**Background**
A maker of 1U rack servers needs a dual-rotor axial fan. Five to eight stand in a row across the server and push air from the cold aisle through the heat sinks. They run day and night. A failed fan is changed with the lid off, while the server works.

**Goals**
- Carry off 160 W per fan at an air temperature rise of 15 K, against 800 Pa.
- Draw no more than 32 W from 12 V in steady running.
- If one motor stops, the other must go on moving air until the swap.
- Run 50,000 hours at full speed in air of -10 to 70 °C.
- Keep vibration away from the disk drives: no hard contact with the bracket.
- Swap without tools, lifting the fan straight up.
- Works cost of at most 9 USD at 500,000 fans a year.

**Constraints**
- Body to the fan 40 pattern: 40 mm square, 56 mm long, within 0.5 mm. Each end face has four 3.5 mm holes on a 32 mm square.
- The fan hangs between two upright bracket sheets, 1 mm thick, with inner faces 59.4 mm apart. Each has two slots, 4 mm wide and 32 mm apart, open at the top and in line with the fan's upper holes. There is 3 mm free beyond each sheet.
- Each fan position has two four-way headers of 1.25 mm pitch, 2 A a contact: ground, 12 V, tachometer, PWM. They lie up to 150 mm from the fan.
- At most 110 g.
- The body must stay in one piece when pulled lengthwise with 50 N.
- Structural plastics rated V-0.

## Design

## What 160 W asks of the air
The flow follows from the heat: 160 W / (1.2 kg/m³ × 1,005 J/kgK × 15 K) = 8.8 l/s. I design for 9 l/s at 800 Pa, which is 7.2 W of air power.

In a 40 mm body the blades can reach a radius of about 18 mm. A hub that covers the motor takes 12.65 mm of it. The ring between passes 9 l/s at about 15 m/s.

The speeds are 22,000 rpm for the inlet rotor and 19,000 rpm for the outlet. At the mean radius of 15.5 mm the blades then move at 35.7 and 30.8 m/s. If half the work becomes pressure, the air between the rotors must swirl at 800 / (0.5 × 1.2 × 66.5) = 20 m/s. That figure settles the layout.

## Which way the second rotor turns

| Choice | Option | Verdict |
|---|---|---|
| Rotation | Both the same way | The swirl must be taken out between the rotors, a turn of about 55°. Seven struts stand 14 mm apart at the mean radius, too sparse for that. A closer row costs length and open area. |
| | **Opposite ways** | The second rotor turns the swirl into pressure. The struts only have to follow the air. |
| Motor bases | One at each open end | Two separate rows of struts, one of them in the intake, and leads at both ends. |
| | **Back to back in the middle** | The struts meet as one row and both leads leave at the joint. |
| Frame | Die-cast aluminium | The frames hold about 20 cm³. Aluminium adds some 22 g and takes 95 g to 117 g, over the limit. |
| | **Glass-filled plastic** | Light enough, and bases, vanes and joint come out of the mould finished. |

The inlet frame is 30 mm long and the outlet frame 26 mm. The inlet has five blades, 16 mm long along the axis; the outlet has four of 12 mm. Between them stand seven vanes, each in two halves. Six are slim and lean about 45° with the swirl. The seventh is wide and grooved for the leads. The counts 5, 7 and 4 share no factor, so blades never pass the vanes all at once.

The bore widens by 0.6° a side so that the mould's core can leave. The tip gap therefore grows from 0.43 mm near the joint to 0.60 mm at the intake end of the blades. I accept that leakage.

## Two like motors
Each rotor has its own motor, board, lead and plug, so one fault leaves the other running. Both motors are built alike. Set back to back, they turn against each other, and the cost aim gains from one set of tools serving a million motors a year.

The motor is a single-phase outer-rotor type with four poles. A moulded NdFeB ring costs less than sintered segments. It gives about 0.28 T over the 125 mm² of air gap at each pole, or 35 µWb. Half of that passes through the core's ring, 1.27 × 8.4 mm, at 1.6 T.

A single-phase motor can park where it has no torque. The air gap therefore tapers from 0.8 to 0.3 mm along each pole shoe, so that the rotor rests past its dead point and starts one way.

## Bearings for 50,000 hours
Sleeve bearings are cheaper, but at 22,000 rpm and 70 °C I don't trust them to keep their oil for six years. Each shaft runs in two 3 × 7 × 3 ball bearings, 12.5 mm apart between centres.

A spring pushes the rotor outward until a clip meets the base-side bearing: 1.14 N/mm × 1.9 mm = 2.2 N. At the working pressure the air's thrust is at most 800 Pa × 10.6 cm² = 0.85 N, even if one rotor takes it all, so the outlet rotor can't be pushed off its seat. With a generous 8 N equivalent load, L10 is (390/8)³ × 10⁶ / (60 × 22,000) = 88,000 h.

The bearings hang on the moulded base, so the base must be stiff or the rotor will rock in resonance. Its floor is 2.9 mm thick and the vanes' roots have 0.7 mm fillets. I estimate the rocking speed at 575 Hz hot, against 367 Hz running.

## Closing the body without screws
Four screws a fan mean two million to buy and drive each year. Straight snap arms would carry the pull on their own springs. I use a twist joint instead. The frames meet 14° askew and turn square, which brings two corner hooks over two lugs. Each hook squeezes a crush rib by 0.15 mm, so nothing rattles when new; what creep leaves of that is to be tested hot. A tooth on a springy finger then blocks the way back.

At 50 N each hook carries 25 N, all of it on the rib, about 1.3 mm from the hook's root. Spread over about 2.5 mm of root and 1.7 mm of thickness that is 6 × 25 × 1.3 / (2.5 × 1.7²) = 27 MPa, against a short-term strength of about 120 MPa at room temperature. Heat, the rib's own load and the sharp corner at the root are still to be worked in.

## Hanging in the slots
Four rubber mounts are pulled into the upper corner holes. A 1.7 mm collar keeps the body off each sheet, and the 4.2 mm neck sits lightly squeezed in the 4 mm slot. Lifting the fan slides the necks out.

## Materials and processes

| Piece | Material | Process and what it asks |
|---|---|---|
| Frames | PBT-GF30 V0 | Injection moulded over the bearing tube: drafted walls, side slides, lifters under the hooks |
| Impellers | PBT-GF30 V0 | Injection moulded over yoke and shaft: blades that don't overlap along the axis (5 × 60° and 4 × 74°) |
| Bobbins | PA66 V0, heat-stabilised | Injection moulded, the lower one round its pins: 0.6 mm walls, tapered skirts |
| Mounts | EPDM | Compression moulded, parted along the axis: round sections |
| Bearing tube | Brass C360 | Turned, both seats in one chucking |
| Laminations | M270-35A, 0.35 mm | Progressive die that locks 24 sheets into a pack |
| Yoke | DC01, 0.8 mm | Drawn twice, pierced, zinc plated: inner bend of 2 thicknesses |
| Shaft | Stainless 420 | Turned, hardened, centreless ground |
| Spring | Spring steel | Coiled, closed ends |
| Driver board | FR4, four layers | Etched, parts on one side |
| Label | PET | Die cut |

Bearings, clips, magnets, pins, winding wire, lead wire and its sleeves, balance putty, plugs and terminals are bought.

## Order of assembly
1. Mould the frames and impellers over their inserts.
2. Glue in and magnetise the magnets. Balance each rotor with putty in two planes, inside the yoke's rim and in the hub's trough.
3. Fit the bobbins to the pack, wind it, and solder on the board and the finished lead.
4. Pass the plug through the base's window. Bond the stator to its tube and glue in the bearings.
5. Insert the rotor with its spring and fit the clip from the base side. This must come before the frames are joined.
6. Press the wires into their grooves and twist the frames together.
7. Pull in the mounts, stick on the label and test.

## Check against the brief

| Target | Verdict |
|---|---|
| 160 W at 15 K, 800 Pa | To be tested. Air at 70 °C (1.03 kg/m³) would need 10.3 l/s, so the buyer must say how warm the intake gets at full heat |
| 32 W steady | To be tested; rated 28.8 W at most |
| Air with one motor stopped | Separate drives provide it; the remaining flow is to be tested |
| 50,000 h at full speed | Not shown: L10 of a single bearing is 88,000 h, but of all four together about 27,000 h at 8 N (Weibull slope 10/9). The true load must be worked out and stay under 6.5 N, or larger bearings fitted; the grease is to be tested |
| -10 to 70 °C | **Missed at the hot end** until the PA66 bobbins pass their ageing test. I estimate that PA6 would last at full speed only in air up to about 55 °C |
| No hard contact | Met at rest: only rubber touches the bracket. Clearance under the air's thrust, and the vibration let through, are to be tested |
| Swap without tools | Met: pull two plugs, lift |
| Body, holes, bracket | Met: 40 × 40 × 56 mm, 40.1 mm over the label; 3.5 mm holes on a 32 mm square; collars 59.4 mm apart over their outer faces; heads 1.9 mm beyond the sheets |
| Headers at 150 mm | Met: the leads are at least 180 mm long outside the body; 1.25 mm pitch, at most 1.8 A a contact |
| 110 g | Met: 95 g |
| 50 N pull | To be tested, with the crush rib's load added; about 27 MPa at the hook's root from the pull alone |
| V-0 plastics | Frames, impellers and bobbins are V-0 grades; their certificates must still be shown to cover 0.55 mm blade edges and 0.6 mm bobbin walls |
| 9 USD | Not costed; served by like motors, the screwless joint and the moulded magnet |

The bobbins are a trade of price for heat life. PA6 is cheaper than heat-stabilised PA66, but the brief asks for 70 °C at full speed, 15 K more than I trust PA6 to stand. I have no figure yet for how long the PA66 lasts there. Before release both bobbins must pass a shorter, hotter ageing test that stands for 50,000 hours at 70 °C. There are three more weak spots. At 10.8 V the inlet motor has only about 0.5 W in hand. The two controllers' current limits of 1.8 A add up to more than the steady budget at start. The plugs hold by friction alone. Before release the buyer must say how far the supply sags and whether it gives 3.6 A at start, and the plugs' grip must be proved under vibration or a latch added.

design.py (build123d, millimetres) builds the pieces and their assembly, and ends with product, the parts list, where each made piece names the folder of its shop programs. Its other words: bodies: what moves as one, the first standing still; joins: how the copies of a body hold; joints: a tree, each at 0 in the pose drawn; cables: drawn only; order: each copy with the way it comes from, and how far; show: about six seconds of the product at work; part_of: the larger machine; yearly: how many are made in a year; spec: the ratings, loads, sizes and flows of such a product; turn: leaves its place by turning; tools: tool points with their payload.

FILE: design.py
"""Counter-rotating server fan, 40 x 40 x 56, 12 V 2.4 A: two like motors back to back in two frames that twist together.

Frame and motor pieces stand on their own z axis, with z = 0 at the joint between the frames and +z toward their open end.
"""
from functools import cache
from math import cos, hypot, radians, sin, tan

from build123d import *


# Frames. Both end faces mate as fan 40: 40 square, four holes of 3.5 on a square of 32.
SIZE, CORNER, HOLE, HOLE_PITCH = 40, 4, 3.5, 32
INLET_L, OUTLET_L, FLANGE = 30, 26, 5
DUCT_R, REACH = 20.2, 28  # outside of the duct; a radius that clears the corners
BORE_R, MOUTH_R, MOUTH_L, THIN = 18.7, 20, 2.5, 0.85  # bore at the joint, flared mouth, least wall
DRAFT, LEAN = tan(radians(0.6)), 0.15  # flanges thin by LEAN toward their corners
SKIN = 0.04  # a wall stands so much proud under a vane or blade, and a root's fillet starts so much inside it
INLET_FLAT, OUTLET_FLAT, SIDE_FLAT = 15, 18, 16
RING_RIB_R, RING_RIB_W, RING_RIB_SPAN = 21.3, 1.3, 27
INLET_RING_RIBS, OUTLET_RING_RIBS = (11.6, 20.1), (15.9,)
RIB_AT, RIB_TOP, RIB_W, WIRE_GUIDE_END = 12, 19.7, 1, 7
RIB_ROUND = 0.5  # at the root of each long rib, toward the corner
SEAM_AT, SEAM_W, SEAM_DEEP = 10, 0.6, 0.25
ARROW_AT, ARROW_L, ARROW_W, ARROW_DEEP = (10, 19), 8, 3, 0.2  # arrows for flow and rotation on the far side

# Frame joint
EAR_FROM, EAR_TO, MID_FLANGE = 1.7, 3.7, 6.4
KEY_AT, KEY_H, KEY_R, KEY_SEAT = 10.2, 1.4, 20.6, (39, 76)  # the corner key and its seat in the outlet frame
HOOK_AT, HOOK_L, HOOK_ROUND = 13, 3.9, 1
HOOK_R, HOOK_WALL_R, HOOK_GAP, LUG_ANGLE, TWIST, PLAY = 20.7, 23, 2.2, 132, 14, 0.25
CRUSH_AT, CRUSH_RAMP, CRUSH_BACK, CRUSH = 14.2, 1.2, 0.2, 0.15  # a rib across each lug, which its hook squeezes by CRUSH
SPIGOT_R, SPIGOT_H, SPIGOT_CLEAR = 19.3, 0.6, 6  # centres the frames, and keeps so many degrees clear of the leads
FINGER_T, FINGER_R, FINGER_OUT, FINGER_ROOT, FINGER_TIP = 0.9, 21.1, 23.2, 210, 238  # detent finger
TOOTH_ANGLE, TOOTH_R, TOOTH_W, TOOTH_H, TOOTH_WEDGE = 235, 21.9, 1.6, 0.5, 0.1

# Motor base and vanes. They are stiff enough to keep the rotor's rocking speed above its running speed, also when hot.
BASE_R, RIM_R, BASE_GAP, RIM_TOP, RIM_KEY_R = 12.75, 11.8, 0.3, 5.8, 0.7
POCKET_R, FLOOR_Z, FLOOR_TOP, FLOOR_ROUND, LEDGE_R, BOSS_R, BOSS_TOP = 5.4, 2, 3.2, 0.7, 6.4, 5.2, 8.5
VANES, VANE_H, VANE_W, VANE_EDGE, VANE_ANGLE, VANE_ROUND = 7, 4, 1.6, 0.5, 45, 0.7
WIRE_VANE_H, WIRE_VANE_W, WIRE_ANGLE, GROOVE = 5, 4, 33, 2.2
WINDOW = (7, 10.6, 8.2)  # from, to, width: the plug of the finished lead passes through it
PINCH, PINCH_BEAD, PINCH_AT = 1.7, 1.2, (20, 22)  # two pairs of beads grip the lead where it leaves the frame

# Bearings, tube and shaft
SHAFT_D, BEARING_D, BEARING_W, INNER_RING_D, SHIELD_D, BALL_D = 3, 7, 3, 4.3, 6.2, 1.5
TUBE_D, TUBE_BORE, TUBE_L, TUBE_CHAMFER = 8.6, 6.2, 15.5, 0.2
TUBE_GROOVE, TUBE_GROOVE_D, SEAT_D = (3.8, 4.8), 7.8, 7.02  # 683ZZ bearings slip into their seats with retaining glue
SHAFT_Z, SHAFT_L, SHAFT_CHAMFER, SHAFT_SLIP = 0.4, 24, 0.25, 0.005
CLIP_D, CLIP_BORE, CLIP_T, CLIP_WAY = 4.5, 1.9, 0.5, 3  # DIN 6799
CLIP_GROOVE = (FLOOR_Z - SHAFT_Z - CLIP_T, FLOOR_Z - SHAFT_Z + 0.05)
HUB_GROOVE, HUB_GROOVE_D, SHAFT_KNURL = (22.2, 23), 2.4, (20.2, 22.2)
SPRING_D, SPRING_WIRE, SPRING_L, SPRING_FREE, SPRING_COILS = 3.9, 0.35, 2.8, 4.7, 3  # preloads both bearings with 2.2 N

# Stator
POLES, SHEETS, SHEET_T, STACK_Z = 4, 24, 0.35, 8.9
CORE_BORE, CORE_R, SHOE_R, POLE_W, SLOT_MOUTH = 8.66, 5.6, 8.4, 3, 1.6
STATOR_R, GAP_TAPER = 9.5, 0.5  # the air gap narrows along each shoe, so that the rotor parks past its dead point and starts one way
PEG_R, PEG_D, PIT_D, PEG_H = 5.55, 1.02, 1, 0.15  # half-sheared pegs lock each sheet into the next
LINER, SKIRT, GUARD_H, COLLAR_R, COIL_T = 0.6, 4.15, 2, 5.4, 1.9
PIN_D, PIN_L, PIN_Z, PIN_R, PIN_ANGLES, POST_D = 0.6, 4.5, 3.7, 8.7, (90, 270), 1.5
COIL_WIRE, TURNS = 0.315, 22
BOARD_D, BOARD_BORE, BOARD_T, BOARD_Z, NOTCH_R = 23.2, 10.6, 0.8, 4.2, 0.8
PAD_X, PAD_PITCH, PAD_HOLE, PIN_HOLE, HALL_ANGLE = 8.2, 1.8, 0.7, 0.8, 131

# Rotors
INLET_RPM, OUTLET_RPM = 22000, 19000
YOKE_D, YOKE_T, YOKE_BEND, YOKE_Z, YOKE_H, YOKE_BORE = 23.2, 0.8, 1.6, 6.6, 15.4, 5
STUDS, STUD_R, STUD_D, STUD_HEAD, STUD_HEAD_H, VENT_D = 3, 6.5, 2, 3, 0.8, 2.5
MAGNET_D, MAGNET_BORE, MAGNET_Z, MAGNET_L = 21.55, 19.6, 7.6, 10.5  # ground to leave room for glue in the yoke's plated bore
HUB_R, HUB_DECK, HUB_SHOULDER, HUB_BOSS_R, HUB_INSET, HUB_RIB, NOSE_R, TROUGH_R = 12.65, 23.2, 24.6, 3.2, 0.6, 1, 11.4, 10.5
PUTTY, PUTTY_ARC, PUTTY_AT = 0.8, 25, (40, 165)  # a dab of balance putty; its size and place differ from rotor to rotor
TIP_R, ROOT_R, SKEW, BLADE_EDGE, BLADE_ROOT, BLADE_TIP = 18.35, 12, 15, 0.55, 1.3, 1.05
PAD_DRAFT, HUB_ROUND, RIB_INSET = tan(radians(0.9)), 0.6, 0.4  # the hub's draft under a blade; the fillets and ribs in its trough
# count, height of the lower edge, axial length, wrap angle, camber, frame length
INLET_BLADES = dict(count=5, foot=7.8, rise=16, wrap=60, camber=0.4, length=INLET_L)
OUTLET_BLADES = dict(count=4, foot=10.5, rise=12, wrap=-74, camber=-0.25, length=OUTLET_L)

# Rubber mounts; the neck slides in a slot of the server's fan bracket
MOUNT_D, MOUNT_HEAD, MOUNT_COLLAR, NECK_D, NECK_L, MOUNT_ROUND = 8, 1.9, 1.7, 4.2, 1, 0.5
BARB_D, BARB_END, TAIL_D, TAIL_L, BEAD_D = 4.5, 10.4, 3, 21.5, 3.3
SHANK_D, SHANK_L = 3.7, 4.7  # squeezed in the flange's hole and stretched through it

LABEL, LABEL_CORNER = (23.5, 10.5, 0.1), 0.5

# Leads. The plugs mate with four-way wire-to-board headers of 1.25 pitch.
WIRE_D, SLEEVE_D, SPANS = 1, 3.4, 15
PLUG_L, PLUG_W, PLUG_H, PLUG_FLANGE, PLUG_RIM, PLUG_PITCH = 4.6, 5.8, 3.2, 7.8, 0.7, 1.25
TERMINAL = (3.4, 1, 1.6)
INLET_SLEEVE = [(-36.5, -35, 6), (-33.5, -45, 4.5), (-29, -57, 3.5), (-23.5, -68, 4), (-15, -76.5, 5.5), (-3, -85.5, 3.5), (8, -91, 2), (21.5, -97, 1.8), (37.5, -99.5, 1.8), (53.5, -101.5, 1.8)]
OUTLET_SLEEVE = [(-33, -35, 5), (-30, -45.5, 3), (-25, -57, 2), (-20, -67.5, 1.8), (-13.5, -78, 1.8), (-4, -90.5, 1.8), (8.5, -104.5, 1.8), (22.5, -119.5, 1.8), (33.5, -131, 1.8)]
INLET_PLUG, OUTLET_PLUG = Location((82, -106, 0), -8), Location((51.5, -140.5, 0), -40)
WAY_PADS = (1, 0, 2, 3)  # the board's pad for each way of a plug: ground, 12 V, tachometer, PWM
# for each way: the wire's colour, and the point that it sags through
INLET_WIRES = [("#161616", (-18.5, -26, 18.5)), ("#c02848", (-20, -26, 20.5)), ("#d8b060", (-22, -23.5, 20)), ("#1c5f9e", (-19.5, -24.5, 19))]
OUTLET_WIRES = [("#7c7c7c", (-16, -28, 20)), ("#6e2c22", (-18, -27.5, 20.5)), ("#c8501e", (-17.5, -27, 19)), ("#e6e4dc", (-13.5, -28.5, 20))]

HALF = SIZE / 2
STACK_H = SHEETS * SHEET_T
TUBE_TOP = FLOOR_Z + TUBE_L
BOSS_Z = TUBE_TOP + SPRING_L
PIN_INSET = STACK_Z - PIN_Z - PIN_L
YOKE_TOP = YOKE_Z + YOKE_H
MAGNET_SEAT = MAGNET_Z + MAGNET_L
PADS = [(PAD_X, (k - 1.5) * PAD_PITCH) for k in range(4)]
VANE_ANGLES = [WIRE_ANGLE + k * 360 / VANES for k in range(1, VANES)]
VANE_BACK = -VANE_H * tan(radians(VANE_ANGLE)) - VANE_EDGE / 2
WAYS = [(k - 1.5) * PLUG_PITCH for k in range(4)]
ON_FLOOR = (Align.CENTER, Align.CENTER, Align.MIN)


def polar(r, angle):
    return r * cos(radians(angle)), r * sin(radians(angle))


PINS = [polar(PIN_R, angle) for angle in PIN_ANGLES]
VENTS = [polar(STUD_R, (k + 0.5) * 360 / STUDS) for k in range(STUDS)]  # through yoke and hub, they let air past the winding


def turned(*profile):
    """A round body from its (radius, z) outline."""
    with BuildPart() as body:
        with BuildSketch(Plane.XZ):
            Polygon(*profile, align=None)
        revolve(axis=Axis.Z)
    return body.part


def ring(outside, bore, length, z=0):
    return turned((bore / 2, z), (outside / 2, z), (outside / 2, z + length), (bore / 2, z + length))


def arc_of(start, end, *profile):
    """Part of a round body, between two angles."""
    with BuildPart() as body:
        with BuildSketch(Plane.XZ.rotated((0, 0, start))):
            Polygon(*profile, align=None)
        revolve(axis=Axis.Z, revolution_arc=end - start)
    return body.part


def sector(r, start, end, out=REACH):
    """What lies outside radius r between two angles."""
    with BuildSketch() as shape:
        Polygon((0, 0), polar(2 * out, start), polar(2 * out, end), align=None)
        Circle(out, mode=Mode.INTERSECT)
        Circle(r, mode=Mode.SUBTRACT)
    return shape.sketch


def patch(x0, x1, y0, y1, r=BORE_R + 1):
    """A rectangle, less what lies inside radius r."""
    with BuildSketch() as shape:
        Polygon((x0, y0), (x1, y0), (x1, y1), (x0, y1), align=None)
        Circle(r, mode=Mode.SUBTRACT)
    return shape.sketch


def prism(outline, z0, z1):
    """An outline extruded from z0 to z1, inside the frame's square."""
    with BuildPart() as body:
        with BuildSketch(Plane.XY.offset(z0)):
            add(outline)
            RectangleRounded(SIZE, SIZE, CORNER, mode=Mode.INTERSECT)
        extrude(amount=z1 - z0)
    return body.part


def ear(outline, z0, z1):
    """Part of a middle flange; its back leans for the side slides."""
    return prism(outline, z0, z1 + 1) & turned((0, z0 - 1), (REACH, z0 - 1), (REACH, z1 - LEAN), (BORE_R, z1), (0, z1))


def long_rib(side, at, z0, z1):
    """A rib along the duct, on the side that faces angle `side`, `at` from its middle; the acute corner at its root is rounded."""
    with BuildPart() as rib:
        with BuildSketch(Plane.XY.offset(z0)) as section:
            Polygon((15, at - RIB_W / 2 - 0.1), (RIB_TOP, at - RIB_W / 2), (RIB_TOP, at + RIB_W / 2), (15, at + RIB_W / 2 + 0.1), align=None)
            Circle(DUCT_R - SKIN)
            fillet(max(section.vertices(), key=lambda corner: corner.Y * at), RIB_ROUND)
            add(patch(0, HALF, at - 2 * RIB_W, at + 2 * RIB_W), mode=Mode.INTERSECT)
        extrude(amount=z1 - z0)
    return Rot(0, 0, side) * rib.part


def strut(hand, *section):
    """From the motor base to the duct along x, with this (y, z) section; hand -1 mirrors it."""
    with BuildPart() as bar:
        with BuildSketch(Plane.YZ.offset(RIM_R)):
            Polygon(*[(hand * y, z) for y, z in section[::hand]], align=None)
        extrude(amount=BORE_R + 0.4 - RIM_R)
    return bar.part


def beside_vane(hand, foot, head, side):
    """The air over (side 1) or under (side -1) a vane's face, which runs from (y, z) foot to head; it is rounded where the face meets base and duct."""
    near, far, taper = BASE_R - side * SKIN, BORE_R + side * SKIN, side * (VANE_H + 2) * DRAFT
    with BuildPart() as air:
        add(arc_of(-45, 45, (near, -1), (far, -1), (far + taper, VANE_H + 1), (near - taper, VANE_H + 1)))
        split(bisect_by=Plane((0, hand * foot[0], foot[1]), z_dir=side * Vector(0, hand * (head[1] - foot[1]), foot[0] - head[0])))
        fillet(air.edges().filter_by(GeomType.ELLIPSE), VANE_ROUND)
    return air.part


@cache
def under_vane(hand):
    """The room under a leaning vane, drafted toward the joint."""
    foot, head = (-VANE_W / 2, 0), (VANE_BACK, VANE_H - VANE_EDGE)
    return strut(hand, (VANE_BACK - VANE_EDGE / 2, 0), (0, 0), (0, head[1]), head) & beside_vane(hand, foot, head, -1)


@cache
def vane(hand):
    """Half a slim vane, set to the swirl, with a fillet at both roots; the other frame's half carries it on."""
    foot, head, flare = (VANE_W / 2, 0), (VANE_BACK + VANE_EDGE + 0.1, VANE_H), 2 * VANE_ROUND
    block = strut(hand, (VANE_BACK - VANE_EDGE / 2, 0), (foot[0] + flare, 0), (head[0] + flare, VANE_H), (VANE_BACK + 0.05, VANE_H), (VANE_BACK, VANE_H - VANE_EDGE))
    return block - under_vane(hand) - beside_vane(hand, foot, head, 1)


def wire_vane(hand):
    w = WIRE_VANE_W / 2
    return strut(hand, (-w, 0), (w, 0), (w - 0.1, GROOVE + 0.6), (THIN + 0.1 - w, WIRE_VANE_H), (0.1 - w, WIRE_VANE_H))


def wire_groove():
    with BuildPart() as groove:
        with BuildSketch(Plane.XY.offset(GROOVE)):
            with Locations((RIM_R - 1, 0)):
                Rectangle(REACH - RIM_R, GROOVE, align=(Align.MIN, Align.CENTER))
            with Locations(*[(r, side * (PINCH + PINCH_BEAD) / 2) for r in PINCH_AT for side in (-1, 1)]):
                Circle(PINCH_BEAD / 2, mode=Mode.SUBTRACT)
        extrude(amount=-GROOVE - 0.05)
    return Rot(0, 0, WIRE_ANGLE) * groove.part


def tube_room():
    """What the bearing tube fills in the motor base."""
    a, b = TUBE_GROOVE
    return turned((0, 0), (TUBE_D / 2, 0), (TUBE_D / 2, a), (TUBE_GROOVE_D / 2, a), (TUBE_GROOVE_D / 2, b), (TUBE_D / 2, b), (TUBE_D / 2, TUBE_L), (0, TUBE_L))


def motor_base():
    """A thick floor with a pocket for the clip, a rim, a ledge for the board and a boss round the tube; the rim's foot is rounded"""
    with BuildPart() as base:
        add(turned((POCKET_R + 0.05, BASE_GAP), (BASE_R, BASE_GAP), (BASE_R - 0.07, RIM_TOP), (RIM_R + 0.05, RIM_TOP), (RIM_R, FLOOR_TOP), (LEDGE_R, FLOOR_TOP), (LEDGE_R, BOARD_Z),
                   (BOSS_R, BOARD_Z), (BOSS_R - 0.05, BOSS_TOP), (0, BOSS_TOP), (0, FLOOR_Z), (POCKET_R, FLOOR_Z)))
        fillet(base.edges().filter_by_position(Axis.Z, FLOOR_TOP, FLOOR_TOP).sort_by(SortBy.LENGTH)[-1], FLOOR_ROUND)
    return base.part


def bore(length):
    """The air passage: drafted, its mouth flared into the corners."""
    throat = length - MOUTH_L
    with BuildPart() as air:
        add(turned((0, 0), (BORE_R, 0), (BORE_R + throat * DRAFT, throat), (MOUTH_R, length), (0, length)))
        Box(SIZE - 2 * THIN, SIZE - 2 * THIN, length, align=ON_FLOOR, mode=Mode.INTERSECT)
    return air.part


def housing(length, flat, ring_ribs, middle, hand):
    """What both frames share, with the leads leaving toward +x; `middle` holds the frame's own flange and ribs, `hand` the way its vanes lean."""
    with BuildPart() as frame:
        # duct and end flange
        add(turned((0, 0), (DUCT_R, 0), (DUCT_R, length - FLANGE), (REACH, length - FLANGE + LEAN), (REACH, length), (0, length)))
        # flats on the four sides
        with BuildSketch():
            Rectangle(flat, SIZE)
            Rectangle(SIZE, SIDE_FLAT)
        extrude(amount=length)
        # ring ribs, left open where the mounts' tails lie
        for z in ring_ribs:
            with BuildSketch(Plane.XY.offset(z)):
                Rectangle(RING_RIB_SPAN, 2 * REACH)
                Rectangle(2 * REACH, RING_RIB_SPAN)
                Circle(RING_RIB_R, mode=Mode.INTERSECT)
            extrude(amount=RING_RIB_W / 2, both=True)
        with BuildSketch():
            RectangleRounded(SIZE, SIZE, CORNER)
        extrude(amount=length, mode=Mode.INTERSECT)
        add(middle)
        add(bore(length), mode=Mode.SUBTRACT)
        # seam across the sides of the end flange
        with BuildSketch(Plane.XY.offset(length - FLANGE)):
            with PolarLocations(0, 2):
                Polygon((HALF, SEAM_AT - SEAM_W / 2), (HALF, SEAM_AT + SEAM_W / 2), (HALF - SEAM_DEEP, SEAM_AT), align=None)
        extrude(amount=FLANGE, mode=Mode.SUBTRACT)
        # mounting holes
        with BuildSketch(Plane.XY.offset(length - FLANGE)):
            with GridLocations(HOLE_PITCH, HOLE_PITCH, 2, 2):
                Circle(HOLE / 2)
        extrude(amount=FLANGE, mode=Mode.SUBTRACT)
        add(motor_base())
        add(Pos(0, 0, FLOOR_Z) * tube_room(), mode=Mode.SUBTRACT)
        # a key in the rim turns the board's pads over the window
        with Locations((*polar(RIM_R, WIRE_ANGLE + 180), FLOOR_TOP)):
            Cylinder(RIM_KEY_R, RIM_TOP - FLOOR_TOP, align=ON_FLOOR)
        add(wire_vane(hand), rotation=(0, 0, WIRE_ANGLE))
        for angle in VANE_ANGLES:
            add(vane(hand), rotation=(0, 0, angle))
        add(wire_groove(), mode=Mode.SUBTRACT)
        add(wire_window(), mode=Mode.SUBTRACT)
    return frame.part


def wire_window():
    """The opening in the base's floor under the board's wire pads."""
    near, far, width = WINDOW
    with BuildPart() as window:
        with BuildSketch():
            Polygon((near, -width / 2), (far, -width / 2), (RIM_R - 0.1, -GROOVE / 2), (RIM_R - 0.1, GROOVE / 2), (far, width / 2), (near, width / 2), align=None)
        extrude(amount=FLOOR_TOP, taper=1)
        extrude(window.faces().sort_by(Axis.Z)[-1], amount=FLOOR_ROUND, taper=5)  # through the rim's fillet, where steel shuts on steel
    return Rot(0, 0, WIRE_ANGLE) * window.part


def detent_slit():
    return prism(sector(DUCT_R, FINGER_ROOT, FINGER_TIP + 2, FINGER_R), 0, FINGER_T)

@cache
def make_inlet_frame():
    key = sector(KEY_R, KEY_SEAT[0] + 1, 90) & patch(KEY_AT, HALF, 0, HALF)
    middle = [long_rib(side, -RIB_AT, EAR_FROM, INLET_L - 1) for side in range(0, 360, 90)]
    middle += [long_rib(0, RIB_AT, EAR_FROM, WIRE_GUIDE_END)]
    # the corner over the leads: a thin ear that carries the key
    middle += [ear(patch(0, HALF, 0, HALF), EAR_FROM, EAR_TO), prism(patch(KEY_AT, HALF, 0, HALF), 0, EAR_FROM), prism(key, -KEY_H, 0)]
    # a lug with its ramped crush rib, and a stop, for each hook
    tongue = sector(BORE_R + 1, LUG_ANGLE, 150, HOOK_WALL_R - PLAY)
    with BuildPart() as lug:
        with BuildSketch(Plane.YZ):
            Polygon((CRUSH_AT - CRUSH_BACK, HOOK_GAP - PLAY), (CRUSH_AT + CRUSH_RAMP, HOOK_GAP - PLAY), (CRUSH_AT, HOOK_GAP + CRUSH), align=None)
        extrude(amount=-HALF)
        add(prism(tongue, 0, HOOK_L), mode=Mode.INTERSECT)
        add(prism(tongue, 0, HOOK_GAP - PLAY))
        add(ear(patch(-HALF, 0, 0, HOOK_AT), 0, EAR_TO))
    middle += [lug.part, Rot(0, 0, 180) * lug.part]
    # detent finger
    middle += [ear(sector(BORE_R + 1, 190, FINGER_TIP, FINGER_OUT), 0, FINGER_T)]
    with BuildPart() as frame:
        add(housing(INLET_L, INLET_FLAT, INLET_RING_RIBS, middle, 1))
        # spigot, with a lead-in
        add(arc_of(WIRE_ANGLE + SPIGOT_CLEAR + 1, WIRE_ANGLE + 359 - SPIGOT_CLEAR - TWIST,
                   (BORE_R, 0), (BORE_R, -SPIGOT_H), (SPIGOT_R - 0.15, -SPIGOT_H), (SPIGOT_R, 0.2 - SPIGOT_H), (SPIGOT_R, 0)))
        add(detent_slit(), mode=Mode.SUBTRACT)
        # its tooth: a ramp ahead, and behind a steep wedge that takes up the play
        with BuildSketch(Plane.YZ.rotated((0, 0, TOOTH_ANGLE)).offset(TOOTH_R)):
            Polygon((-TOOTH_W / 2, 0), (TOOTH_W / 4 - TOOTH_WEDGE, -TOOTH_H), (TOOTH_W / 2 - TOOTH_WEDGE, -TOOTH_H), (TOOTH_W / 2, 0), align=None)
        extrude(amount=TOOTH_W / 2, both=True)
        # pocket in the key, and a nick in the ear
        with Locations((13.5, HALF, 0)):
            Box(4, 2, 1.3, align=ON_FLOOR, mode=Mode.SUBTRACT)
        with Locations((HALF - CORNER, HALF, EAR_TO)):
            Box(1, 0.8, 2 * (EAR_TO - EAR_FROM), mode=Mode.SUBTRACT)
        # arrows
        with BuildSketch(Plane.YZ.offset(-HALF)):
            for z, way in zip(ARROW_AT, (-90, 180)):
                with Locations(Location((0, z), way)):
                    tip, neck, w = ARROW_L / 2, ARROW_L / 2 - ARROW_W, ARROW_W / 2
                    Polygon((-tip, -w / 3), (neck, -w / 3), (neck, -w), (tip, 0), (neck, w), (neck, w / 3), (-tip, w / 3), align=None)
        extrude(amount=ARROW_DEEP, mode=Mode.SUBTRACT)
    return frame.part


@cache
def make_outlet_frame():
    middle = [ear(patch(-HALF, HALF, -HALF, HALF), 0, MID_FLANGE)]
    middle += [long_rib(side + turn, at, 1, OUTLET_L - 1) for side, at in ((0, RIB_AT), (90, -RIB_AT), (90, RIB_AT)) for turn in (0, 180)]
    with BuildPart() as blocks:
        with BuildSketch(Plane.XY.offset(-HOOK_L)):
            RectangleRounded(SIZE, SIZE, CORNER)
        extrude(amount=HOOK_L + MID_FLANGE)
        fillet(blocks.edges().group_by(Axis.Z)[-1], HOOK_ROUND)
    with BuildPart() as frame:
        add(housing(OUTLET_L, OUTLET_FLAT, OUTLET_RING_RIBS, middle, -1))
        for turn in ((0, 0, 0), (0, 0, 180)):
            # hook block at two opposite corners, rounded at its back
            add(prism(patch(-HALF, -HOOK_AT, HOOK_AT, HALF, HOOK_WALL_R), -HOOK_GAP, 0), rotation=turn)
            add(prism(patch(-HALF, -HOOK_AT, HOOK_AT, HALF, HOOK_R), -HOOK_L, -HOOK_GAP), rotation=turn)
            add(prism(patch(-HALF, -HOOK_AT, HOOK_AT, HALF), 0, MID_FLANGE) - blocks.part, rotation=turn, mode=Mode.SUBTRACT)
            # slot beside the label
            add(prism(patch(-9.5, -6.4, 0, HALF, KEY_R - PLAY), 0, 1.2), rotation=turn, mode=Mode.SUBTRACT)
        # the flange steps down beside each block
        with BuildSketch():
            with PolarLocations(0, 2):
                Polygon((-OUTLET_FLAT / 2, HALF), (-HOOK_AT, HALF), (-HOOK_AT, HALF - 0.4), align=None)
                Polygon((-HALF, OUTLET_FLAT / 2), (0.4 - HALF, HOOK_AT), (-HALF, HOOK_AT), align=None)
        extrude(amount=MID_FLANGE, mode=Mode.SUBTRACT)
        # holes that take the mounts' tails
        with BuildSketch():
            with GridLocations(HOLE_PITCH, HOLE_PITCH, 2, 2):
                Circle(HOLE / 2)
        extrude(amount=MID_FLANGE, mode=Mode.SUBTRACT)
        add(joint_seats(), mode=Mode.SUBTRACT)
        # pocket under the leads
        with Locations((HALF, 10.5, 4.2)):
            Box(1.6, 2, 1.6, mode=Mode.SUBTRACT)
        mirror(about=Plane.YZ, mode=Mode.REPLACE)
    return frame.part


def joint_seats():
    """What the inlet frame's key, detent tooth and spigot lie in."""
    key = prism(sector(KEY_R - PLAY, *KEY_SEAT), 0, KEY_H + PLAY)
    side = TOOTH_W + 2 * PLAY
    tooth = Rot(0, 0, TOOTH_ANGLE) * Pos(TOOTH_R - side / 2, TOOTH_W / 2 - side) * Solid.make_box(side, side, TOOTH_H + PLAY)
    inside, deep = BORE_R - PLAY, SPIGOT_H + 0.15
    return [key, tooth, arc_of(WIRE_ANGLE + SPIGOT_CLEAR, WIRE_ANGLE + 360 - SPIGOT_CLEAR, (inside, 0), (SPIGOT_R, 0), (SPIGOT_R, deep), (inside, deep))]


def blade_plane(angle):
    """The plane of a blade's section at an angle round the hub: x runs outward from the root, y along the axis."""
    return Plane(polar(ROOT_R, angle), x_dir=polar(1, angle + SKEW), z_dir=polar(1, angle + SKEW - 90))


def upright(angle, low, high, out):
    """A rectangle in that plane, between two heights."""
    return Wire.make_polygon([blade_plane(angle).from_local_coords(p) for p in ((0, low), (out, low), (out, high), (0, high))])


def camber_line(foot, rise, wrap, camber, **_):
    """Angle, height and climb per radian at seven stations along a blade."""
    return [(s, wrap * s, foot + rise * (s + camber * s * (1 - s)), rise * (1 + camber * (1 - 2 * s)) / radians(wrap)) for s in (k / 6 for k in range(7))]


def blade(blades, out=8):
    """An aerofoil, thickest a third of the way behind its leading edge; both faces run into the hub in a fillet of half its thickness."""
    sections = []
    for s, angle, z, climb in camber_line(**blades):
        behind = 1 - s if blades["wrap"] > 0 else s
        belly = (2.6 * behind ** 0.5 * (1 - behind)) ** 0.5
        thick, thin = (BLADE_EDGE + belly * (most - BLADE_EDGE) for most in (BLADE_ROOT, BLADE_TIP))
        root, tip = thick / 2 * hypot(1, climb / HUB_R), thin / 2 * hypot(1, climb / TIP_R)
        with BuildLine() as section:
            for side, grow in ((1, -DRAFT), (-1, PAD_DRAFT)):
                skin = (HUB_R - ROOT_R + (z + 2 * side * root - YOKE_Z) * grow - SKIN) / cos(radians(SKEW))
                foot, corner, flank = (skin, z + 2 * side * root), (skin, z + side * root), (skin + thick / 2, z + side * root)
                Polyline((0, z), foot)
                Bezier(foot, corner, flank, weights=(1, 0.5 ** 0.5, 1))
                Line(flank, (out, z + side * tip))
            Line((out, z - tip), (out, z + tip))
        sections.append(blade_plane(angle) * section.wire())
    return Solid.make_loft(sections) & Solid.make_cylinder(TIP_R, INLET_L)


def under_blade(blades, out=8):
    """The room under a blade, with a steep ramp at each end."""
    line, floor, way = camber_line(**blades), YOKE_Z - 1, blades["wrap"] / abs(blades["wrap"])
    middle = [upright(angle, floor, z, out) for _, angle, z, _ in line]
    ramps = [upright(angle, floor, YOKE_Z - 0.5, out) for angle in (-3 * way, blades["wrap"] + 7 * way)]
    return Solid.make_loft(middle).fuse(Solid.make_loft([ramps[0], middle[0]], True), Solid.make_loft([middle[-1], ramps[1]], True))


def trough(top):
    """The room for balance putty in the hub's face: pockets with rounded corners, between ribs that stop short of the face."""
    section = (HUB_BOSS_R - 0.2, HUB_DECK), (TROUGH_R, HUB_DECK), (TROUGH_R + 0.1, top), (1.9, top)
    with BuildPart() as pocket:
        add(arc_of(0, 360 / STUDS, *section))
        for angle in (0, 360 / STUDS):
            with BuildSketch(Plane.YZ.rotated((0, 0, angle))):
                Polygon((-HUB_RIB / 2 - 0.1, HUB_DECK), (HUB_RIB / 2 + 0.1, HUB_DECK), (HUB_RIB / 2, top), (-HUB_RIB / 2, top), align=None)
            extrude(amount=HUB_R, mode=Mode.SUBTRACT)
        fillet(pocket.edges() - pocket.edges().group_by(Axis.Z)[-1], HUB_ROUND)
    with BuildPart() as room:
        add(turned(*section) & ring(2 * HUB_R, 1, RIB_INSET, top - RIB_INSET))
        with PolarLocations(0, STUDS):
            add(pocket.part)
    return room.part


def impeller(blades):
    top, under = blades["length"] - HUB_INSET, YOKE_TOP - YOKE_T - STUD_HEAD_H
    taper = (HUB_SHOULDER - YOKE_Z) * DRAFT
    # the head of each stud runs on down the yoke's wall, as a seat for the magnet
    with BuildPart() as stud:
        with BuildSketch(Plane.XZ):
            Polygon((STUD_R - STUD_HEAD / 2, under), (STATOR_R, under), (MAGNET_BORE / 2, MAGNET_SEAT), (YOKE_D / 2 - 0.3, MAGNET_SEAT),
                    (YOKE_D / 2 - 0.3, YOKE_TOP), (STUD_R - STUD_HEAD / 2, YOKE_TOP), align=None)
        extrude(amount=STUD_HEAD / 2, both=True)
    with BuildPart() as wheel:
        # hub
        add(turned((0, YOKE_Z), (HUB_R, YOKE_Z), (HUB_R - taper, HUB_SHOULDER), (NOSE_R, top), (0, top)))
        add(trough(top), mode=Mode.SUBTRACT)
        add(Pos(0, 0, YOKE_Z) * cup(YOKE_D, YOKE_H, YOKE_BEND + YOKE_T), mode=Mode.SUBTRACT)
        with Locations((0, 0, BOSS_Z)):
            Cylinder(HUB_BOSS_R, YOKE_TOP - BOSS_Z, align=ON_FLOOR)
        with PolarLocations(0, STUDS):
            add(stud.part)
        with Locations(*VENTS):
            Cylinder(VENT_D / 2, top, align=ON_FLOOR, mode=Mode.SUBTRACT)
        # under each blade the hub is drafted the other way
        pad = under_blade(blades) & turned((0, YOKE_Z), (HUB_R + SKIN, YOKE_Z), (HUB_R + SKIN + (HUB_SHOULDER - YOKE_Z) * PAD_DRAFT, HUB_SHOULDER), (0, HUB_SHOULDER))
        with PolarLocations(0, blades["count"]):
            add(pad)
            add(blade(blades))
        add(Pos(0, 0, YOKE_Z) * make_yoke(), mode=Mode.SUBTRACT)
        add(Pos(0, 0, SHAFT_Z) * make_shaft(), mode=Mode.SUBTRACT)
    return wheel.part


@cache
def make_inlet_impeller():
    return impeller(INLET_BLADES)


@cache
def make_outlet_impeller():
    return impeller(OUTLET_BLADES)


def cup(d, height, bend):
    with BuildPart() as body:
        Cylinder(d / 2, height, align=ON_FLOOR)
        fillet(body.edges().sort_by(Axis.Z)[-1], bend)
    return body.part


@cache
def make_yoke():
    with BuildPart() as yoke:
        add(cup(YOKE_D, YOKE_H, YOKE_BEND + YOKE_T))
        add(cup(YOKE_D - 2 * YOKE_T, YOKE_H - YOKE_T, YOKE_BEND), mode=Mode.SUBTRACT)
        Hole(YOKE_BORE / 2)
        with PolarLocations(STUD_R, STUDS):
            Hole(STUD_D / 2)
        with Locations(*VENTS):
            Hole(VENT_D / 2)
    return yoke.part


def make_putty():
    with BuildPart() as dab:
        add(arc_of(0, PUTTY_ARC, (TROUGH_R - PUTTY, 0), (TROUGH_R, 0), (TROUGH_R, PUTTY), (TROUGH_R - PUTTY, PUTTY)))
        fillet(dab.edges().group_by(Axis.Z)[0].sort_by(SortBy.LENGTH)[-1], HUB_ROUND)
    return dab.part


@cache
def make_shaft():
    with BuildPart() as shaft:
        Cylinder((SHAFT_D - SHAFT_SLIP) / 2, SHAFT_L, align=ON_FLOOR)
        chamfer(shaft.edges().filter_by(GeomType.CIRCLE), SHAFT_CHAMFER)
        for (a, b), d in ((CLIP_GROOVE, CLIP_BORE), (HUB_GROOVE, HUB_GROOVE_D)):
            add(ring(2 * SHAFT_D, d, b - a, a), mode=Mode.SUBTRACT)
    return shaft.part


def make_bearing_tube():
    with BuildPart() as tube:
        add(tube_room())
        Hole(TUBE_BORE / 2)
        for z in (0, TUBE_L - BEARING_W):
            with Locations((0, 0, z)):
                Cylinder(SEAT_D / 2, BEARING_W, align=ON_FLOOR, mode=Mode.SUBTRACT)
        rims = tube.edges().filter_by(GeomType.CIRCLE).group_by(Axis.Z)
        chamfer(rims[-1] + [rims[0].sort_by(SortBy.RADIUS)[0]], TUBE_CHAMFER)
    return tube.part


def slots(inset):
    """The four winding slots and their mouths, less a liner of thickness `inset`."""
    with BuildSketch() as shape:
        Circle(SHOE_R - inset)
        Circle(CORE_R + inset, mode=Mode.SUBTRACT)
        with PolarLocations(0, POLES // 2, angular_range=180):
            Rectangle(2 * STATOR_R, POLE_W + 2 * inset, mode=Mode.SUBTRACT)
        with PolarLocations(SHOE_R + 0.2, POLES, 45):
            Rectangle(2.4, SLOT_MOUTH)
    return shape.sketch


def stator_outline():
    with BuildSketch() as shape:
        with BuildLine():
            for a in range(0, 360, 360 // POLES):
                ThreePointArc(polar(STATOR_R - GAP_TAPER, a - 42), polar(STATOR_R - GAP_TAPER / 2, a), polar(STATOR_R, a + 42))
                Line(polar(STATOR_R, a + 42), polar(STATOR_R - GAP_TAPER, a + 48))
        make_face()
    return shape.sketch


def make_lamination():
    with BuildPart() as sheet:
        with BuildSketch():
            add(stator_outline())
            Circle(CORE_BORE / 2, mode=Mode.SUBTRACT)
            add(slots(0), mode=Mode.SUBTRACT)
        extrude(amount=SHEET_T)
        with PolarLocations(PEG_R, POLES):
            Cylinder(PEG_D / 2, SHEET_T + PEG_H, align=ON_FLOOR)
            Cylinder(PIT_D / 2, PEG_H, align=ON_FLOOR, mode=Mode.SUBTRACT)
    return sheet.part


def bobbin(collar):
    """An end cap of the stack: it lies on z = 0, and its tapered skirts line the slots down to the stack's middle."""
    with BuildPart() as cap:
        add(ring(2 * SHOE_R + 0.4, 2 * COLLAR_R, LINER))
        add(ring(2 * SHOE_R + 0.4, 2 * (SHOE_R - LINER), GUARD_H, LINER))
        add(ring(2 * (CORE_R + LINER), 2 * COLLAR_R, collar, LINER))
        with BuildSketch():
            add(slots(0))
        extrude(amount=-SKIRT, taper=0.6)
        with BuildSketch():
            add(slots(LINER))
        extrude(amount=STACK_H, both=True, mode=Mode.SUBTRACT)
    return cap.part


def make_upper_bobbin():
    with BuildPart() as cap:
        add(bobbin(GUARD_H))
        # room for the top sheet's pegs
        with PolarLocations(PEG_R, POLES):
            Cylinder(PEG_D / 2 + 0.12, PEG_H + 0.05, align=ON_FLOOR, mode=Mode.SUBTRACT)
    return cap.part


def make_lower_bobbin():
    """Its two posts stand on the guards at the ends of two teeth, out of the wire's way; the pins stop short of the steel."""
    with BuildPart() as cap:
        add(bobbin(STACK_Z - LINER - BOARD_Z - BOARD_T))
        with Locations(*PINS):
            Cylinder(POST_D / 2, LINER + GUARD_H, align=ON_FLOOR)
            add(Pos(0, 0, PIN_INSET) * make_coil_pin(), mode=Mode.SUBTRACT)
    return cap.part


def make_coil_pin():
    return Solid.make_cylinder(PIN_D / 2, PIN_L)


def make_winding():
    """Four coils in series, wound in alternate senses, their two tails wrapped round the pins; each coil is one block"""
    wide, long, wrap_z = POLE_W + 2 * LINER, STACK_H + 2 * LINER, -LINER - GUARD_H - 0.5
    with BuildPart() as coil:
        with BuildSketch(Plane.YZ.offset(POLE_W)):
            with Locations((0, STACK_H / 2)):
                RectangleRounded(wide + 2 * COIL_T, long + 2 * COIL_T, COIL_T)
                Rectangle(wide, long, mode=Mode.SUBTRACT)
        extrude(amount=SHOE_R)
        add(ring(2 * (SHOE_R - LINER) - 0.04, 2 * (CORE_R + LINER) + 0.04, 3 * STACK_H, -STACK_H), mode=Mode.INTERSECT)
    with BuildPart() as tail:
        with Locations((PIN_R, 0, wrap_z)):
            Cylinder(PIN_D / 2 + COIL_WIRE, 2 * COIL_WIRE)
            Box(POST_D, COIL_WIRE, COIL_WIRE, align=(Align.MAX, Align.CENTER, Align.CENTER))
            with Locations((COIL_WIRE / 2 - POST_D, 0, 0)):
                Cylinder(COIL_WIRE / 3, 1, align=ON_FLOOR)
            Hole(PIN_D / 2, 1)
    with BuildPart() as winding:
        with PolarLocations(0, POLES):
            add(coil.part)
        # the wire passes from coil to coil round the upper collar
        with BuildSketch(Plane.XZ.rotated((0, 0, -90))):
            with Locations((CORE_R + LINER + COIL_WIRE, STACK_H + LINER + COIL_T / 2)):
                Circle(COIL_WIRE / 2)
        revolve(axis=Axis.Z, revolution_arc=270)
        for a in PIN_ANGLES:
            add(tail.part, rotation=(0, 0, a))
    return winding.part


def make_board():
    with BuildPart() as board:
        add(ring(BOARD_D, BOARD_BORE, BOARD_T))
        with Locations(*PADS):
            Hole(PAD_HOLE / 2)
        with Locations(*PINS):
            Hole(PIN_HOLE / 2)
        with Locations((-RIM_R, 0)):
            Hole(NOTCH_R)
    return board.part


def make_outer_ring():
    """The fixed part of a ball bearing, with its sunk shields."""
    with BuildPart() as race:
        add(ring(BEARING_D, SHIELD_D, BEARING_W))
        add(ring(SHIELD_D, INNER_RING_D + 0.1, BEARING_W - 0.4, 0.2))
        add(ring(SHIELD_D, INNER_RING_D, BALL_D + 0.04, (BEARING_W - BALL_D) / 2 - 0.02), mode=Mode.SUBTRACT)
    return race.part


def make_inner_ring():
    """The turning part of a ball bearing, with its row of balls as a band"""
    with BuildPart() as race:
        add(ring(INNER_RING_D, SHAFT_D, BEARING_W))
        add(ring(SHIELD_D - 0.06, INNER_RING_D, BALL_D, (BEARING_W - BALL_D) / 2))
    return race.part


def make_clip():
    with BuildPart() as clip:
        add(ring(CLIP_D, CLIP_BORE, CLIP_T))
        with BuildSketch():
            Polygon((0, -0.8), (0.8, -0.8), (CLIP_D / 2, -1.3), (CLIP_D / 2, 1.3), (0.8, 0.8), (0, 0.8), align=None)
        extrude(amount=CLIP_T, mode=Mode.SUBTRACT)
    return clip.part


def make_mount():
    """z = 0 is the face of the flange; the tail points to -z."""
    neck_top = MOUNT_COLLAR + NECK_L
    with BuildPart() as mount:
        add(turned((0, BEAD_D / 2 - TAIL_L), (TAIL_D / 2, BEAD_D / 2 - TAIL_L), (TAIL_D / 2, -BARB_END), (BEAD_D / 2, 0.3 - BARB_END), (BARB_D / 2, -FLANGE - 0.8), (BARB_D / 2, -SHANK_L), (SHANK_D / 2, -SHANK_L), (SHANK_D / 2, 0),
                   (MOUNT_D / 2, 0), (MOUNT_D / 2, MOUNT_COLLAR), (NECK_D / 2, MOUNT_COLLAR), (NECK_D / 2, neck_top), (MOUNT_D / 2, neck_top), (MOUNT_D / 2, neck_top + MOUNT_HEAD), (0, neck_top + MOUNT_HEAD)))
        fillet(mount.edges().filter_by(GeomType.CIRCLE).group_by(SortBy.RADIUS)[-1].sort_by(Axis.Z)[1:], MOUNT_ROUND)
        with Locations((0, 0, BEAD_D / 2 - TAIL_L)):
            Sphere(BEAD_D / 2)
    return mount.part


def make_label():
    with BuildPart() as label:
        with BuildSketch():
            RectangleRounded(*LABEL[:2], LABEL_CORNER)
        extrude(amount=LABEL[2])
    return label.part

def make_plug():
    """The wires enter at x = 0, through the finger flange."""
    ahead = (Align.MIN, Align.CENTER, Align.MIN)
    with BuildPart() as plug:
        Box(PLUG_L, PLUG_W, PLUG_H - 0.4, align=ahead)
        chamfer(plug.edges().filter_by(Axis.Z).group_by(Axis.X)[-1], 0.3)
        Box(PLUG_RIM, PLUG_FLANGE, PLUG_H, align=ahead)
        with GridLocations(0, PLUG_W - 1.4, 1, 2):
            Box(PLUG_L - 0.6, 0.6, PLUG_H, align=ahead)  # keys
        with Locations(*[(0, y, PLUG_H / 2) for y in WAYS]):
            Box(TERMINAL[0] + PLUG_RIM, *TERMINAL[1:], align=(Align.MIN, Align.CENTER, Align.CENTER), mode=Mode.SUBTRACT)
            Box(2 * PLUG_L, 0.6, 0.6, mode=Mode.SUBTRACT)
    return plug.part


def make_terminal():
    """A crimp socket, without its latching lance"""
    with BuildPart() as terminal:
        Box(*TERMINAL, align=(Align.MIN, Align.CENTER, Align.CENTER))
        with Locations((TERMINAL[0], 0, 0)):
            Box(TERMINAL[0], 0.4, 0.6, mode=Mode.SUBTRACT)
    return terminal.part


# The fan lies on its side; air runs toward +x.
INLET = Location(Plane((0, 0, HALF), x_dir=(0, -1, 0), z_dir=(-1, 0, 0)))
OUTLET = Location(Plane((0, 0, HALF), x_dir=(0, 1, 0), z_dir=(1, 0, 0)))
MOTORS = [INLET * Rot(0, 0, WIRE_ANGLE), OUTLET * Rot(0, 0, 180 - WIRE_ANGLE)]
PLUGS = [INLET_PLUG, OUTLET_PLUG]
SEATS = (FLOOR_Z, TUBE_TOP - BEARING_W)
# the two planes of balance: inside the yoke's rim, and in the hub's trough
DABS = [Rot(0, 0, PUTTY_AT[0]) * Pos(*polar(YOKE_D / 2 - YOKE_T - TROUGH_R - 0.01, PUTTY_ARC / 2), MAGNET_Z - PUTTY), Rot(0, 0, PUTTY_AT[1]) * Pos(0, 0, HUB_DECK)]


def in_motors(*heights):
    return [motor * Pos(0, 0, z) for motor in MOTORS for z in heights]


def lead(motor, wires, sleeve, plug):
    """Four wires: from their pads down into the grooved vane, out of the frame, through a shrunk sleeve and into the terminals."""
    def at(place, point, way):
        spot = (place * Pos(point)).position
        return ["frame", list(spot), list((place * Pos(Vector(point) + Vector(way).normalized())).position - spot)]

    path, lane = Edge.make_spline(sleeve), GROOVE / 4
    stations = [(path @ (k / SPANS), path % (k / SPANS)) for k in range(SPANS + 1)]
    cables = [{"d": SLEEVE_D, "finish": "black rubber", "through": [["frame", list(spot), list(along)] for spot, along in stations]}]
    for (colour, sag), pad, way in zip(wires, WAY_PADS, WAYS):
        x, y = PADS[pad]
        side, level = (1 if y > 0 else -1), (1 if pad in (0, 3) else -1)
        through = [at(motor, (x, y, BOARD_Z), (0, 0, -1))]
        through += [at(motor, (r, side * lane, GROOVE / 2 + level * lane), (1, 0, 0)) for r in (RIM_R, BORE_R, HALF / cos(radians(WIRE_ANGLE)))]
        through += [["frame", list(sag), list((path @ 0 - Vector(through[-1][1])).normalized())]]
        for k, (spot, along) in enumerate(stations):  # the bundle makes half a turn in its sleeve
            left = Vector(0, 0, 1).cross(along).normalized()
            lay = (along.cross(left) * level - left * side).rotate(Axis((0, 0, 0), along), 180 * k / SPANS)
            through += [["frame", list(spot + lay * WIRE_D / 2), list(along)]]
        through += [at(plug, (x, way, PLUG_H / 2), (1, 0, 0)) for x in (-1, PLUG_RIM)]
        cables.append({"d": WIRE_D, "finish": colour + " plastic", "through": through})
    return cables


if __name__ == "__main__":
    tube, lamination, upper, lower, winding, board = make_bearing_tube(), make_lamination(), make_upper_bobbin(), make_lower_bobbin(), make_winding(), make_board()
    mount, plug, terminal, clip, outer = make_mount(), make_plug(), make_terminal(), make_clip(), make_outer_ring()
    inner, magnet, pin = make_inner_ring(), ring(MAGNET_D, MAGNET_BORE, MAGNET_L), make_coil_pin()
    spring = ring(SPRING_D, SPRING_D - 2 * SPRING_WIRE, SPRING_L)  # the room that its coils take
    assembly = Compound(children=[
        INLET * make_inlet_frame(),  # Inlet frame-1
        OUTLET * make_outlet_frame(),  # Outlet frame-1
        *[end * Pos(x, HOLE_PITCH / 2, length) * mount for end, length in ((INLET, INLET_L), (OUTLET, OUTLET_L)) for x in (-HOLE_PITCH / 2, HOLE_PITCH / 2)],  # Mount
        Pos(0, 0, SIZE) * make_label(),  # Label-1
        *[place * tube for place in in_motors(FLOOR_Z)],  # Bearing tube
        *[place * outer for place in in_motors(*SEATS)],  # Bearing outer ring
        *[place * inner for place in in_motors(*SEATS)],  # Bearing inner ring
        *[place * lamination for place in in_motors(*[STACK_Z + k * SHEET_T for k in range(SHEETS)])],  # Lamination
        *[place * upper for place in in_motors(STACK_Z + STACK_H)],  # Upper bobbin
        *[place * Rot(180, 0, 0) * lower for place in in_motors(STACK_Z)],  # Lower bobbin
        *[place * Pos(spot) * pin for place in in_motors(PIN_Z) for spot in PINS],  # Coil pin
        *[place * winding for place in in_motors(STACK_Z)],  # Winding
        *[place * board for place in in_motors(BOARD_Z)],  # Driver board
        MOTORS[0] * make_inlet_impeller(),  # Inlet impeller-1
        MOTORS[1] * make_outlet_impeller(),  # Outlet impeller-1
        *[place * make_yoke() for place in in_motors(YOKE_Z)],  # Yoke
        *[place * magnet for place in in_motors(MAGNET_Z)],  # Magnet
        *[motor * dab * make_putty() for motor in MOTORS for dab in DABS],  # Balance putty
        *[place * make_shaft() for place in in_motors(SHAFT_Z)],  # Shaft
        *[place * spring for place in in_motors(TUBE_TOP)],  # Preload spring
        *[place * clip for place in in_motors(FLOOR_Z - CLIP_T)],  # Clip
        *[place * plug for place in PLUGS],  # Plug
        *[place * Pos(PLUG_RIM, y, PLUG_H / 2) * terminal for place in PLUGS for y in WAYS],  # Terminal
    ])


def fan(n, name, out):
    """The rotor's copies, the joins and the steps of assembly of fan n, whose open end faces `out` along x."""
    frame, wheel = f"{name} frame-1", f"{name} impeller-1"
    tube, upper, lower, winding, board, yoke, magnet, shaft, spring, clip, plug = (
        f"{piece}-{n}" for piece in ("Bearing tube", "Upper bobbin", "Lower bobbin", "Winding", "Driver board", "Yoke", "Magnet", "Shaft", "Preload spring", "Clip", "Plug"))
    sheets, pins, outers, inners, dabs, terminals = ([f"{piece}-{(n - 1) * count + k + 1}" for k in range(count)] for piece, count in
                                               (("Lamination", SHEETS), ("Coil pin", 2), ("Bearing outer ring", 2), ("Bearing inner ring", 2), ("Balance putty", 2), ("Terminal", 4)))
    joins = [[frame, tube, "overmould"], [wheel, yoke, "overmould"], [wheel, shaft, "overmould"], [magnet, yoke, "glue"], [dabs[0], magnet, "glue"], [dabs[1], wheel, "glue"]]
    joins += [[*pair, "press"] for pair in zip(sheets, sheets[1:])]  # the stack leaves the die as one pack
    joins += [[piece, tube, "glue"] for piece in sheets + outers] + [[winding, cap, "tie"] for cap in (upper, lower)]
    joins += [[pin, other, how] for pin in pins for other, how in ((lower, "overmould"), (board, "solder"), (winding, "solder"))]

    def put(copies, way, travel):
        return {"put": copies, "from": [way * out, 0, 0], "travel": travel}

    across = list((MOTORS[n - 1] * Pos(-CLIP_WAY, 0, 0)).position - MOTORS[n - 1].position)
    # lower bobbin, impeller and frame are moulded round their inserts, not slid onto them
    steps = [
        {"group": f"{name} bobbin", "steps": [{"put": pins}, put([lower], 1, 8)]},
        {"group": f"{name} stator", "steps": [{"put": [sheets[0]]}, *[put([sheet], 1, 5) for sheet in sheets[1:]], put([upper], 1, 8), put([f"@{name} bobbin"], -1, 8),
                                              {"put": [winding], "in_place": "wound"}, put([board], -1, 8)]},
        {"group": f"{name} rotor", "steps": [{"put": [yoke]}, put([shaft], 1, 30), put([wheel], 1, 30), put([magnet], -1, 25),
                                             # the rotor is spun on a balancing machine and trimmed in both planes to grade G6.3, 0.025 g mm in each
                                             put([dabs[0]], -1, 5), put([dabs[1]], 1, 10), put([spring], -1, 25)]},
        {"group": f"{name} fan", "steps": [{"put": [tube]}, put([frame], -1, 35), put([f"@{name} stator"], 1, 32), put([outers[0], inners[0]], -1, 12), put([outers[1], inners[1]], 1, 20),
                                           put([f"@{name} rotor"], 1, 32), {"put": [clip], "path": [across, [-8 * out, 0, 0]]}]},
    ]
    behind = list((PLUGS[n - 1] * Pos(-1, 0, 0)).position - PLUGS[n - 1].position)
    steps += [{"group": f"{name} plug", "steps": [{"put": [plug]}, *[{"put": [terminal], "from": behind, "travel": 6} for terminal in terminals]]}]
    # the inner rings are a slip fit on the shaft, and turn with it by the preload's friction
    return [wheel, yoke, magnet, shaft, spring, clip, *inners, *dabs], joins, steps


INLET_FAN, OUTLET_FAN = fan(1, "Inlet", -1), fan(2, "Outlet", 1)
BLACK, RESIN = "#1b1c1e plastic", "PBT-GF30 V0"
BEARING, CONNECTOR = "ball bearing 683ZZ 3 x 7 x 3, C 390 N", "4-way wire plug 1.25 pitch with crimp terminals for 26 AWG, 2 A"

product = {
    "name": "Counter-rotating server fan 40 x 56 12 V 28.8 W 30 CFM 1100 Pa",
    "yearly": 500000,
    "part_of": "1U server",
    "pieces": {
        "Inlet frame": {"folder": "inlet_frame", "material": RESIN, "finish": BLACK},
        "Outlet frame": {"folder": "outlet_frame", "material": RESIN, "finish": BLACK},
        "Inlet impeller": {"folder": "inlet_impeller", "material": RESIN, "finish": BLACK},
        "Outlet impeller": {"folder": "outlet_impeller", "material": RESIN, "finish": BLACK},
        "Mount": {"folder": "mount", "material": "rubber EPDM", "finish": "black rubber"},
        "Label": {"folder": "label", "material": "PET", "finish": "white plastic"},
        "Bearing tube": {"folder": "bearing_tube", "material": "brass C360", "finish": "brass"},
        "Lamination": {"folder": "lamination", "material": "electrical steel M270-35A", "finish": "steel"},
        # the bobbins' PA66 is a heat-stabilised grade
        "Upper bobbin": {"folder": "upper_bobbin", "material": "PA66 V0", "finish": "white plastic"},
        "Lower bobbin": {"folder": "lower_bobbin", "material": "PA66 V0", "finish": "white plastic"},
        "Driver board": {"folder": "driver_board", "material": "FR4", "finish": "green plastic"},
        "Yoke": {"folder": "yoke", "material": "steel DC01", "finish": "zinc steel"},
        "Shaft": {"folder": "shaft", "material": "stainless steel 420", "finish": "stainless steel"},
        "Preload spring": {"folder": "preload_spring", "material": "spring steel", "finish": "steel"},
        "Bearing outer ring": {"bought": BEARING, "material": "bearing steel 100Cr6", "finish": "steel", "grams": 0.3},
        "Bearing inner ring": {"bought": BEARING, "material": "bearing steel 100Cr6", "finish": "steel", "grams": 0.15},
        "Clip": {"bought": f"DIN6799 {CLIP_BORE}"},
        "Magnet": {"bought": f"moulded NdFeB ring magnet {MAGNET_D} x {MAGNET_BORE} x {MAGNET_L}, {POLES} poles, Br 0.45 T", "material": "magnet", "finish": "dark grey paint", "grams": 3.2},
        "Balance putty": {"bought": "two-part epoxy balancing putty", "material": "epoxy", "finish": "grey plastic", "grams": 0.007},
        "Winding": {"bought": f"enamelled copper wire {COIL_WIRE} class 155, wound {POLES} x {TURNS} turns", "material": "copper", "finish": "copper", "grams": 2.3},
        "Coil pin": {"bought": f"tinned terminal pin {PIN_D} x {PIN_L}", "material": "brass C260", "finish": "tin", "grams": 0.01},
        "Plug": {"bought": CONNECTOR, "material": "PA6", "finish": "white plastic", "grams": 0.07},
        "Terminal": {"bought": CONNECTOR, "material": "phosphor bronze", "finish": "tin", "grams": 0.02},
    },
    "bodies": {"frame": ["Inlet frame-1", "Outlet frame-1"], "inlet rotor": INLET_FAN[0], "outlet rotor": OUTLET_FAN[0]},
    # the frames' snap is a bayonet: two hooks carry the pull, and only the detent behind them snaps
    "joins": [*INLET_FAN[1], *OUTLET_FAN[1], ["Outlet frame-1", "Inlet frame-1", "snap"], ["Label-1", "Inlet frame-1", "glue"], ["Label-1", "Outlet frame-1", "glue"],
              *[[f"Mount-{k}", "Inlet frame-1" if k < 3 else "Outlet frame-1", "snap"] for k in range(1, 5)]],
    "joints": [{"name": "inlet spin", "type": "hinge", "on": "frame", "moves": "inlet rotor", "at": [0, 0, HALF], "axis": [-1, 0, 0]},
               {"name": "outlet spin", "type": "hinge", "on": "frame", "moves": "outlet rotor", "at": [0, 0, HALF], "axis": [1, 0, 0]}],
    "cables": lead(MOTORS[0], INLET_WIRES, INLET_SLEEVE, INLET_PLUG) + lead(MOTORS[1], OUTLET_WIRES, OUTLET_SLEEVE, OUTLET_PLUG),
    "order": [*INLET_FAN[2], *OUTLET_FAN[2], {"put": ["@Inlet fan"]},
              {"put": ["@Outlet fan"], "turn": {"at": [0, 0, HALF], "axis": [1, 0, 0], "angle": TWIST}, "from": [1, 0, 0], "travel": 15},
              {"put": ["Mount-1", "Mount-2"], "from": [-1, 0, 0], "travel": 25}, {"put": ["Mount-3", "Mount-4"], "from": [1, 0, 0], "travel": 25},
              {"put": ["Label-1"], "from": [0, 0, 1], "travel": 5},
              # each finished lead is soldered to its board, passed plug first through the base and pressed into its groove before the frames are joined
              {"put": ["@Inlet plug"], "from": [0, 0, 1], "travel": 10}, {"put": ["@Outlet plug"], "from": [0, 0, 1], "travel": 10}],
    "show": [{"move": {"inlet spin": INLET_RPM / 10, "outlet spin": OUTLET_RPM / 10}, "seconds": 6, "steady": True}],
    "spec": {"volts": 12, "watts": 28.8, "grams": 95, "mates": [["Inlet frame-1", "fan 40"], ["Outlet frame-1", "fan 40"]],
             "swap": {"pull": [0, 0, 1], "grip": "Inlet frame-1", "tools": False},  # no latch: the mounts' necks grip their slots, and both plugs are pulled first
             "air": {"in": [-1, 0, 0], "watts": 160, "rise": 15}},  # the share of the server's heat that this fan's air carries off
}
